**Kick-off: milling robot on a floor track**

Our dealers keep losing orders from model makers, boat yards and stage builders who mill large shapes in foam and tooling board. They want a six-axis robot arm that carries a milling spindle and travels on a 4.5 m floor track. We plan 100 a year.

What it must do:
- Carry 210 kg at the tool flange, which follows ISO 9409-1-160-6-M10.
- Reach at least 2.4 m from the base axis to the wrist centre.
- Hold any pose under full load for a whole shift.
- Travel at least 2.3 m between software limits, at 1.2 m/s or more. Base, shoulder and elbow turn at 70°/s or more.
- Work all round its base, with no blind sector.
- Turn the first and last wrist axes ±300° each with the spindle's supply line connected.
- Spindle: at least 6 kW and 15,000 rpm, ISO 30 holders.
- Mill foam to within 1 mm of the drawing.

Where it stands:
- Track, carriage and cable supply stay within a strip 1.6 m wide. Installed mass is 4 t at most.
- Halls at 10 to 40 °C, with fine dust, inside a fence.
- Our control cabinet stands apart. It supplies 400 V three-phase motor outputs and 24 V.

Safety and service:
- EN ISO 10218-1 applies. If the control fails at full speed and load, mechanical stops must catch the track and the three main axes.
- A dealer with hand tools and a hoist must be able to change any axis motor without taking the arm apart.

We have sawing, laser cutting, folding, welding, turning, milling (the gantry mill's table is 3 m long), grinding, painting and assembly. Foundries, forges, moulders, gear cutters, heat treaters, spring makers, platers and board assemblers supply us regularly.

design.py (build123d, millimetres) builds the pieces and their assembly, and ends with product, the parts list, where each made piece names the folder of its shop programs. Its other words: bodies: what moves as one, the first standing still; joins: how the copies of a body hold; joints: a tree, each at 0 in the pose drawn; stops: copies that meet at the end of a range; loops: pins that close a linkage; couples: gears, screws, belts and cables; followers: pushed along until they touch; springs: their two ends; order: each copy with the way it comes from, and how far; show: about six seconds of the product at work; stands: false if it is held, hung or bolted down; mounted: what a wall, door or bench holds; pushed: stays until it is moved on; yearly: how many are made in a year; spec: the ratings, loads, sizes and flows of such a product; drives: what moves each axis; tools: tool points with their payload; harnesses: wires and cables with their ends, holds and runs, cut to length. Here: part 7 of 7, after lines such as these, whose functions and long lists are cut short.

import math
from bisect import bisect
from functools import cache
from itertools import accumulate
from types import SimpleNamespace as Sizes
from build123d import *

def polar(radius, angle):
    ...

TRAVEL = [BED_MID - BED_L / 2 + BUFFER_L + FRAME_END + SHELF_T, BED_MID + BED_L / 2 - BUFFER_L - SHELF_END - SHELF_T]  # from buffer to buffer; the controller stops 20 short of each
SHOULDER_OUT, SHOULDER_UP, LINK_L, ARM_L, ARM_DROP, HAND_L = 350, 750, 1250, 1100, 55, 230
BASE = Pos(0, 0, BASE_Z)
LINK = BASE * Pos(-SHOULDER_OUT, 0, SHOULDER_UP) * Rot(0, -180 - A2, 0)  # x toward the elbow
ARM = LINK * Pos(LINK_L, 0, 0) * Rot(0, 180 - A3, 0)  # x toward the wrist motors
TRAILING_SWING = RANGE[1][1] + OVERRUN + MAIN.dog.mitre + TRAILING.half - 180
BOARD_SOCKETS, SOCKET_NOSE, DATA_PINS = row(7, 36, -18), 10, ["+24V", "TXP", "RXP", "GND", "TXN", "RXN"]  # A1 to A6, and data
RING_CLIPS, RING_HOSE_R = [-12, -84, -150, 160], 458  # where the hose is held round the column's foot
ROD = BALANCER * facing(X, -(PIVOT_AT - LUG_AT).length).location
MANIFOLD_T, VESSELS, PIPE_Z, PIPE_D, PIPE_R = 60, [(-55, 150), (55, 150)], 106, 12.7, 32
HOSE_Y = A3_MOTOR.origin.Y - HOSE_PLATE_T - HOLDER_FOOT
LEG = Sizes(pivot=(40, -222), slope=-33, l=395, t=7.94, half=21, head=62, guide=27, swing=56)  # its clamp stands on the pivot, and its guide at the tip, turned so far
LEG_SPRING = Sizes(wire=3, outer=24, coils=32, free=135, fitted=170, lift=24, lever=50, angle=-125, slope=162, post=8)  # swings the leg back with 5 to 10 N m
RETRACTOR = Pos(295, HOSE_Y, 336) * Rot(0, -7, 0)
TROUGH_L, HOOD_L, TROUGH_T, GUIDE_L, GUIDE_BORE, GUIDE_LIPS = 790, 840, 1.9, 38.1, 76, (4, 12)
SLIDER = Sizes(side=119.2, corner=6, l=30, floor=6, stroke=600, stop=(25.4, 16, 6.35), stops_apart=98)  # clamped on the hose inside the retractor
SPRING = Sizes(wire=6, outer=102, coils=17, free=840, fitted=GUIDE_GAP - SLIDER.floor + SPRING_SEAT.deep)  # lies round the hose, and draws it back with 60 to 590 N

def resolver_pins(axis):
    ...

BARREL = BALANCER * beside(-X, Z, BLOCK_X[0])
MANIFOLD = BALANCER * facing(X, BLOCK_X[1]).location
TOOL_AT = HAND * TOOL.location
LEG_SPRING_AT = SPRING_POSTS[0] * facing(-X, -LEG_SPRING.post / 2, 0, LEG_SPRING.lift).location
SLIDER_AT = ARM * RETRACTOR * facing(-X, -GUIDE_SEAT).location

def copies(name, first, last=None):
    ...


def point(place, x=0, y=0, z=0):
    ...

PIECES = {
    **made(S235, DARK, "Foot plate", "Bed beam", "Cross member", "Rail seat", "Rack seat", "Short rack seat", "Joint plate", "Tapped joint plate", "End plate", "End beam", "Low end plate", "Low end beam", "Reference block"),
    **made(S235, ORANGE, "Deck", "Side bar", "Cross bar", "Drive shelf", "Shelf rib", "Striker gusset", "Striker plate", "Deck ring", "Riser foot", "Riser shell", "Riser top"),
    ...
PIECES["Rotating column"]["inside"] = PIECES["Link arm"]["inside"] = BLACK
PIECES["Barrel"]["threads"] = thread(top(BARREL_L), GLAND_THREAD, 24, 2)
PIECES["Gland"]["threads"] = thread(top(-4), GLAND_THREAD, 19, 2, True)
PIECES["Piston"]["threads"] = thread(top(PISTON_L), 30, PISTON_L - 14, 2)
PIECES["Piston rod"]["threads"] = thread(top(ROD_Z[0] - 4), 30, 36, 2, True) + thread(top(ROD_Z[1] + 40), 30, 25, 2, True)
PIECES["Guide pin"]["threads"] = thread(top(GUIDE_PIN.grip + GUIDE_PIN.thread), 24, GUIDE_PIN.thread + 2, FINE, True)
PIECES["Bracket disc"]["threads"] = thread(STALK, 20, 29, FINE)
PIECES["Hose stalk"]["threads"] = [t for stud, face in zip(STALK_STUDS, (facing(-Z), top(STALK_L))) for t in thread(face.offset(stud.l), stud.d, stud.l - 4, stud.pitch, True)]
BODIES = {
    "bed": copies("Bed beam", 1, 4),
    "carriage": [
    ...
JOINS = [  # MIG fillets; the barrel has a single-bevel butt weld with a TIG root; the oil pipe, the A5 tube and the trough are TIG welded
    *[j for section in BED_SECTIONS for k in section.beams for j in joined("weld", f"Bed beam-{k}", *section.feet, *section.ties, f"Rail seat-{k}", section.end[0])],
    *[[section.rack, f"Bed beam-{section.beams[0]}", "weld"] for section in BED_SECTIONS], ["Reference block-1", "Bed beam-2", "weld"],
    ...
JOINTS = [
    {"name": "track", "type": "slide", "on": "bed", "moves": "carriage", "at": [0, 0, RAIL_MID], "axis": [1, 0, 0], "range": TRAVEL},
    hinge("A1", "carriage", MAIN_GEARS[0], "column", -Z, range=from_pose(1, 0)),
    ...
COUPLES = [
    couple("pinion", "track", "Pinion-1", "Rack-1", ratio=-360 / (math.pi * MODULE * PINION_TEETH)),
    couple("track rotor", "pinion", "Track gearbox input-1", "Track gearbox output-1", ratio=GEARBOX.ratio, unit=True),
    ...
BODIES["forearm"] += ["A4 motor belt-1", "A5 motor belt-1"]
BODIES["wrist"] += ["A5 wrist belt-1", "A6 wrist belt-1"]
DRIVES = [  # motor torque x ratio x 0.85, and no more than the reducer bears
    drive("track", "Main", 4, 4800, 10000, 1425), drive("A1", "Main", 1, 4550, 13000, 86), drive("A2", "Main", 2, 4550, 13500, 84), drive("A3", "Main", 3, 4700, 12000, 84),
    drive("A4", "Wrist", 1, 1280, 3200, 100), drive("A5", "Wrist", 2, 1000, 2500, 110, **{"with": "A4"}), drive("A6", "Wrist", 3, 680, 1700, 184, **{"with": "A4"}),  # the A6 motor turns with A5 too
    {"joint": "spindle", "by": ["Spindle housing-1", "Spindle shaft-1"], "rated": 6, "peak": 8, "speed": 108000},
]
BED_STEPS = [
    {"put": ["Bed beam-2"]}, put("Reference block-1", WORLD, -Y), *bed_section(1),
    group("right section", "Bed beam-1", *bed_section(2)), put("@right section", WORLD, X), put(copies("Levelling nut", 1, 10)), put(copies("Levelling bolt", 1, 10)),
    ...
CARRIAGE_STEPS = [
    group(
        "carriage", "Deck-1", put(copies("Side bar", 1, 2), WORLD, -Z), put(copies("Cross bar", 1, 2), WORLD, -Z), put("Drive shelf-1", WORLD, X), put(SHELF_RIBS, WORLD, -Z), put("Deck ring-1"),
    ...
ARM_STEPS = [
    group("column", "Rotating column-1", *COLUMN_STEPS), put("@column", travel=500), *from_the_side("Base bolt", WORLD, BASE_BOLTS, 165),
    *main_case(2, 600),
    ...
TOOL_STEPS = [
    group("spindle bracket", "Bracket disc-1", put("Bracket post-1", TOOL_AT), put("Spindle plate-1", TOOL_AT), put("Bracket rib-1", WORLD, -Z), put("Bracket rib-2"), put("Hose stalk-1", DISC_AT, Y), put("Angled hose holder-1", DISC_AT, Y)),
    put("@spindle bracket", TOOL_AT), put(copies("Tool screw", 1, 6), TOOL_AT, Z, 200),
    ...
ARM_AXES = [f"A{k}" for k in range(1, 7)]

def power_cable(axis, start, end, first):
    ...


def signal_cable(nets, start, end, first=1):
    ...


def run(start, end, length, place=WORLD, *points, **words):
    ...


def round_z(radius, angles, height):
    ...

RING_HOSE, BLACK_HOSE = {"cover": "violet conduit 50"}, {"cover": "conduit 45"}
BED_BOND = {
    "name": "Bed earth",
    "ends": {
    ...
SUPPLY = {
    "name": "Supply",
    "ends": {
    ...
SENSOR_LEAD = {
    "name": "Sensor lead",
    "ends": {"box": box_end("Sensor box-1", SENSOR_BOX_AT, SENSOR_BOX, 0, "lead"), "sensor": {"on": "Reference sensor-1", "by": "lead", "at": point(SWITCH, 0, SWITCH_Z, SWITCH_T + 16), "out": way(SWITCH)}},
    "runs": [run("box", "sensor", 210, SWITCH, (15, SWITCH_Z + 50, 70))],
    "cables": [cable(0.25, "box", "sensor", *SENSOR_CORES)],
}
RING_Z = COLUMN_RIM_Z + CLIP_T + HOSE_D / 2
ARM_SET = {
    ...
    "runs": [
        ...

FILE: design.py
        *[run(f"hose {k}", f"hose {k + 1}", round(RING_HOSE_R * math.radians((a - b) % 360)), BASE, *round_z(RING_HOSE_R, [a - 30], RING_Z), **RING_HOSE) for k, (a, b) in enumerate(zip(RING_CLIPS, RING_CLIPS[1:]), 1)],
        run("hose 4", "hose 5", 1200, BASE, (-390, 330, 420), (-370, 440, 560), (-300, 440, 770), **RING_HOSE),
        run("hose 5", "trunk 1", 250, cover="braid"),
        run("trunk 1", "trunk 2", 620, LINK, (880, 410, 110), (950, 350, 215), (990, 260, 215), cover="braid"),
        run("trunk 2", "trunk 3", 1440, LINK, *[(LINK_L + x, y, z) for angle, y in ((210, 190), (255, 170), (300, 155), (345, 145), (30, 140), (75, 136), (120, 136)) for x, z in [polar(225, angle)]], cover="braid"),
        run("trunk 3", "tool fork", 295, ARM, (-260, 120, -180), cover="braid"), run("tool fork", "trunk 4", 275, ARM, (-210, -120, -185), cover="braid"),
        run("trunk 4", "A3 fork", 220, cover="braid"), run("A3 fork", "branch 1", 260, cover="braid"), run("branch 1", "wrist fork", 180, cover="braid"),
        run("A3 fork", "A3 power", 280), run("A3 fork", "A3 resolver", 250), run("branch 1", "A5 power", 280, ARM, (220, -138, 168)), run("branch 1", "A5 resolver", 275, ARM, (220, -140, 142)),
        run("wrist fork", "A6 power", 165), run("wrist fork", "A6 resolver", 205), run("wrist fork", "A4 power", 295), run("wrist fork", "A4 resolver", 350),
        run("tool fork", "lead 1", 130), run("lead 1", "holder 1", 335, ARM, (-120, -240, -195)),
        run("holder 1", "holder 2", 402, **BLACK_HOSE),
        run("holder 2", "slider", 1190, ARM, (580, -240, -385), (680, -230, -230), (665, -215, -10), (550, -200, 185), (420, HOSE_Y, 305), **BLACK_HOSE),
        run("slider", "holder 3", 1800, ARM, *[point(RETRACTOR, -x) for x in (200, 400, 600, TROUGH_L)], (-570, -245, 190), (-650, -395, 160), (-800, -510, 140), (-990, -470, 170), (-1140, -330, 205), **BLACK_HOSE),
        run("holder 3", "spindle power", 360),
    ],
    "cables": [
        *[power_cable(axis, "base", f"{axis} power", 6 * k + 7) for k, axis in enumerate([*ARM_AXES, "spindle"])], signal_cable(DATA_PINS, "data box", "data"),
        *[signal_cable(resolver_pins(k), f"{axis} input", f"{axis} resolver") for k, axis in enumerate(ARM_AXES, 1)],
    ],
}

product = {
    "name": "Six-axis 210 kg milling robot on a floor track",
    "yearly": 100,
    "pieces": PIECES,
    "bodies": BODIES,
    "joins": JOINS,
    "joints": JOINTS,
    "stops": [
        {"joint": "track", "at": TRAVEL[0], "between": ["Striker plate-1", "End buffer-1"]}, {"joint": "track", "at": TRAVEL[1], "between": ["Striker plate-2", "End buffer-3"]},
        *[{"joint": "trailing stop", "at": side * TRAILING_SWING, "between": ["Trailing stop-1", "Base-1"]} for side in (-1, 1)],
        {"joint": "retractor", "at": 0, "between": ["Hose slider-1", "Hose guide-1"]}, {"joint": "retractor", "at": SLIDER.stroke, "between": ["Hose slider-1", "Slider stop-1"]},
        *[{"joint": "hose leg", "at": end, "between": ["Hose leg-1", "Leg stop-1"]} for end in (0, LEG.swing)],
    ],
    "followers": [{"joint": "trailing stop", "between": ["Trailing stop-1", *copies("Stop buffer", 1, 2)], "pushed": True}],
    "springs": [
        {"copy": "Return spring-1", "from": ["hose slider", point(SLIDER_AT, z=SLIDER.floor)], "to": ["forearm", point(SLIDER_AT, z=SLIDER.floor + SPRING.fitted)]},
        {"copy": "Leg spring-1", "from": ["forearm", point(LEG_SPRING_AT)], "to": ["hose leg", point(LEG_SPRING_AT, z=LEG_SPRING.fitted)]},
    ],
    "loops": [{"between": ["balancer rod", "link arm"], "at": point(ROD), "axis": [0, 1, 0]}],
    "couples": COUPLES,
    "drives": DRIVES,
    "harnesses": [SUPPLY, ARM_SET, SENSOR_LEAD, BED_BOND],
    "tools": [{"on": "Tool flange-1", "at": point(TOOL_AT), "payload_kg": 210}],
    "order": BED_STEPS + CARRIAGE_STEPS + ARM_STEPS + TOOL_STEPS,
    "show": [
        {"move": {"A1": 90, "A2": 55, "A3": -30, "A5": -25, "spindle": 720}, "seconds": 1.8},
        {"move": {"track": 2200, "A4": 25, "A6": -55, "retractor": 60, "hose leg": 6, "spindle": 2880}, "seconds": 2.2, "steady": True},
        {"move": {"track": 1200, "A2": 72, "A3": -52, "A4": -60, "A5": -30, "A6": 150, "retractor": 150, "hose leg": 15, "spindle": 4320}, "seconds": 1.6, "steady": True},
        {"move": {"track": 0, "A1": 0, "A2": 0, "A3": 0, "A4": 0, "A5": 0, "A6": 0, "retractor": 0, "hose leg": 0}, "seconds": 1.6},
    ],
    "stands": False,
    "mounted": copies("Foot plate", 1, 5),
    "spec": {
        "grams": 3540000,
        "volts": 400,
        "flows": [{"of": "oil", "bar": 130, "in": point(BARREL, 30, 0, 250), "out": point(MANIFOLD, *VESSELS[0], 36), "bore": 8}],  # closed, between the barrel and the gas vessels
        "mates": [["Tool flange-1", "PCD 160"]],
        "loads": [{"on": "Tool flange-1", "newtons": 2060}, *[{"in": name, "bar": 130} for name in ("Barrel-1", "Oil pipe-1", "Manifold-1")]],
    },
}
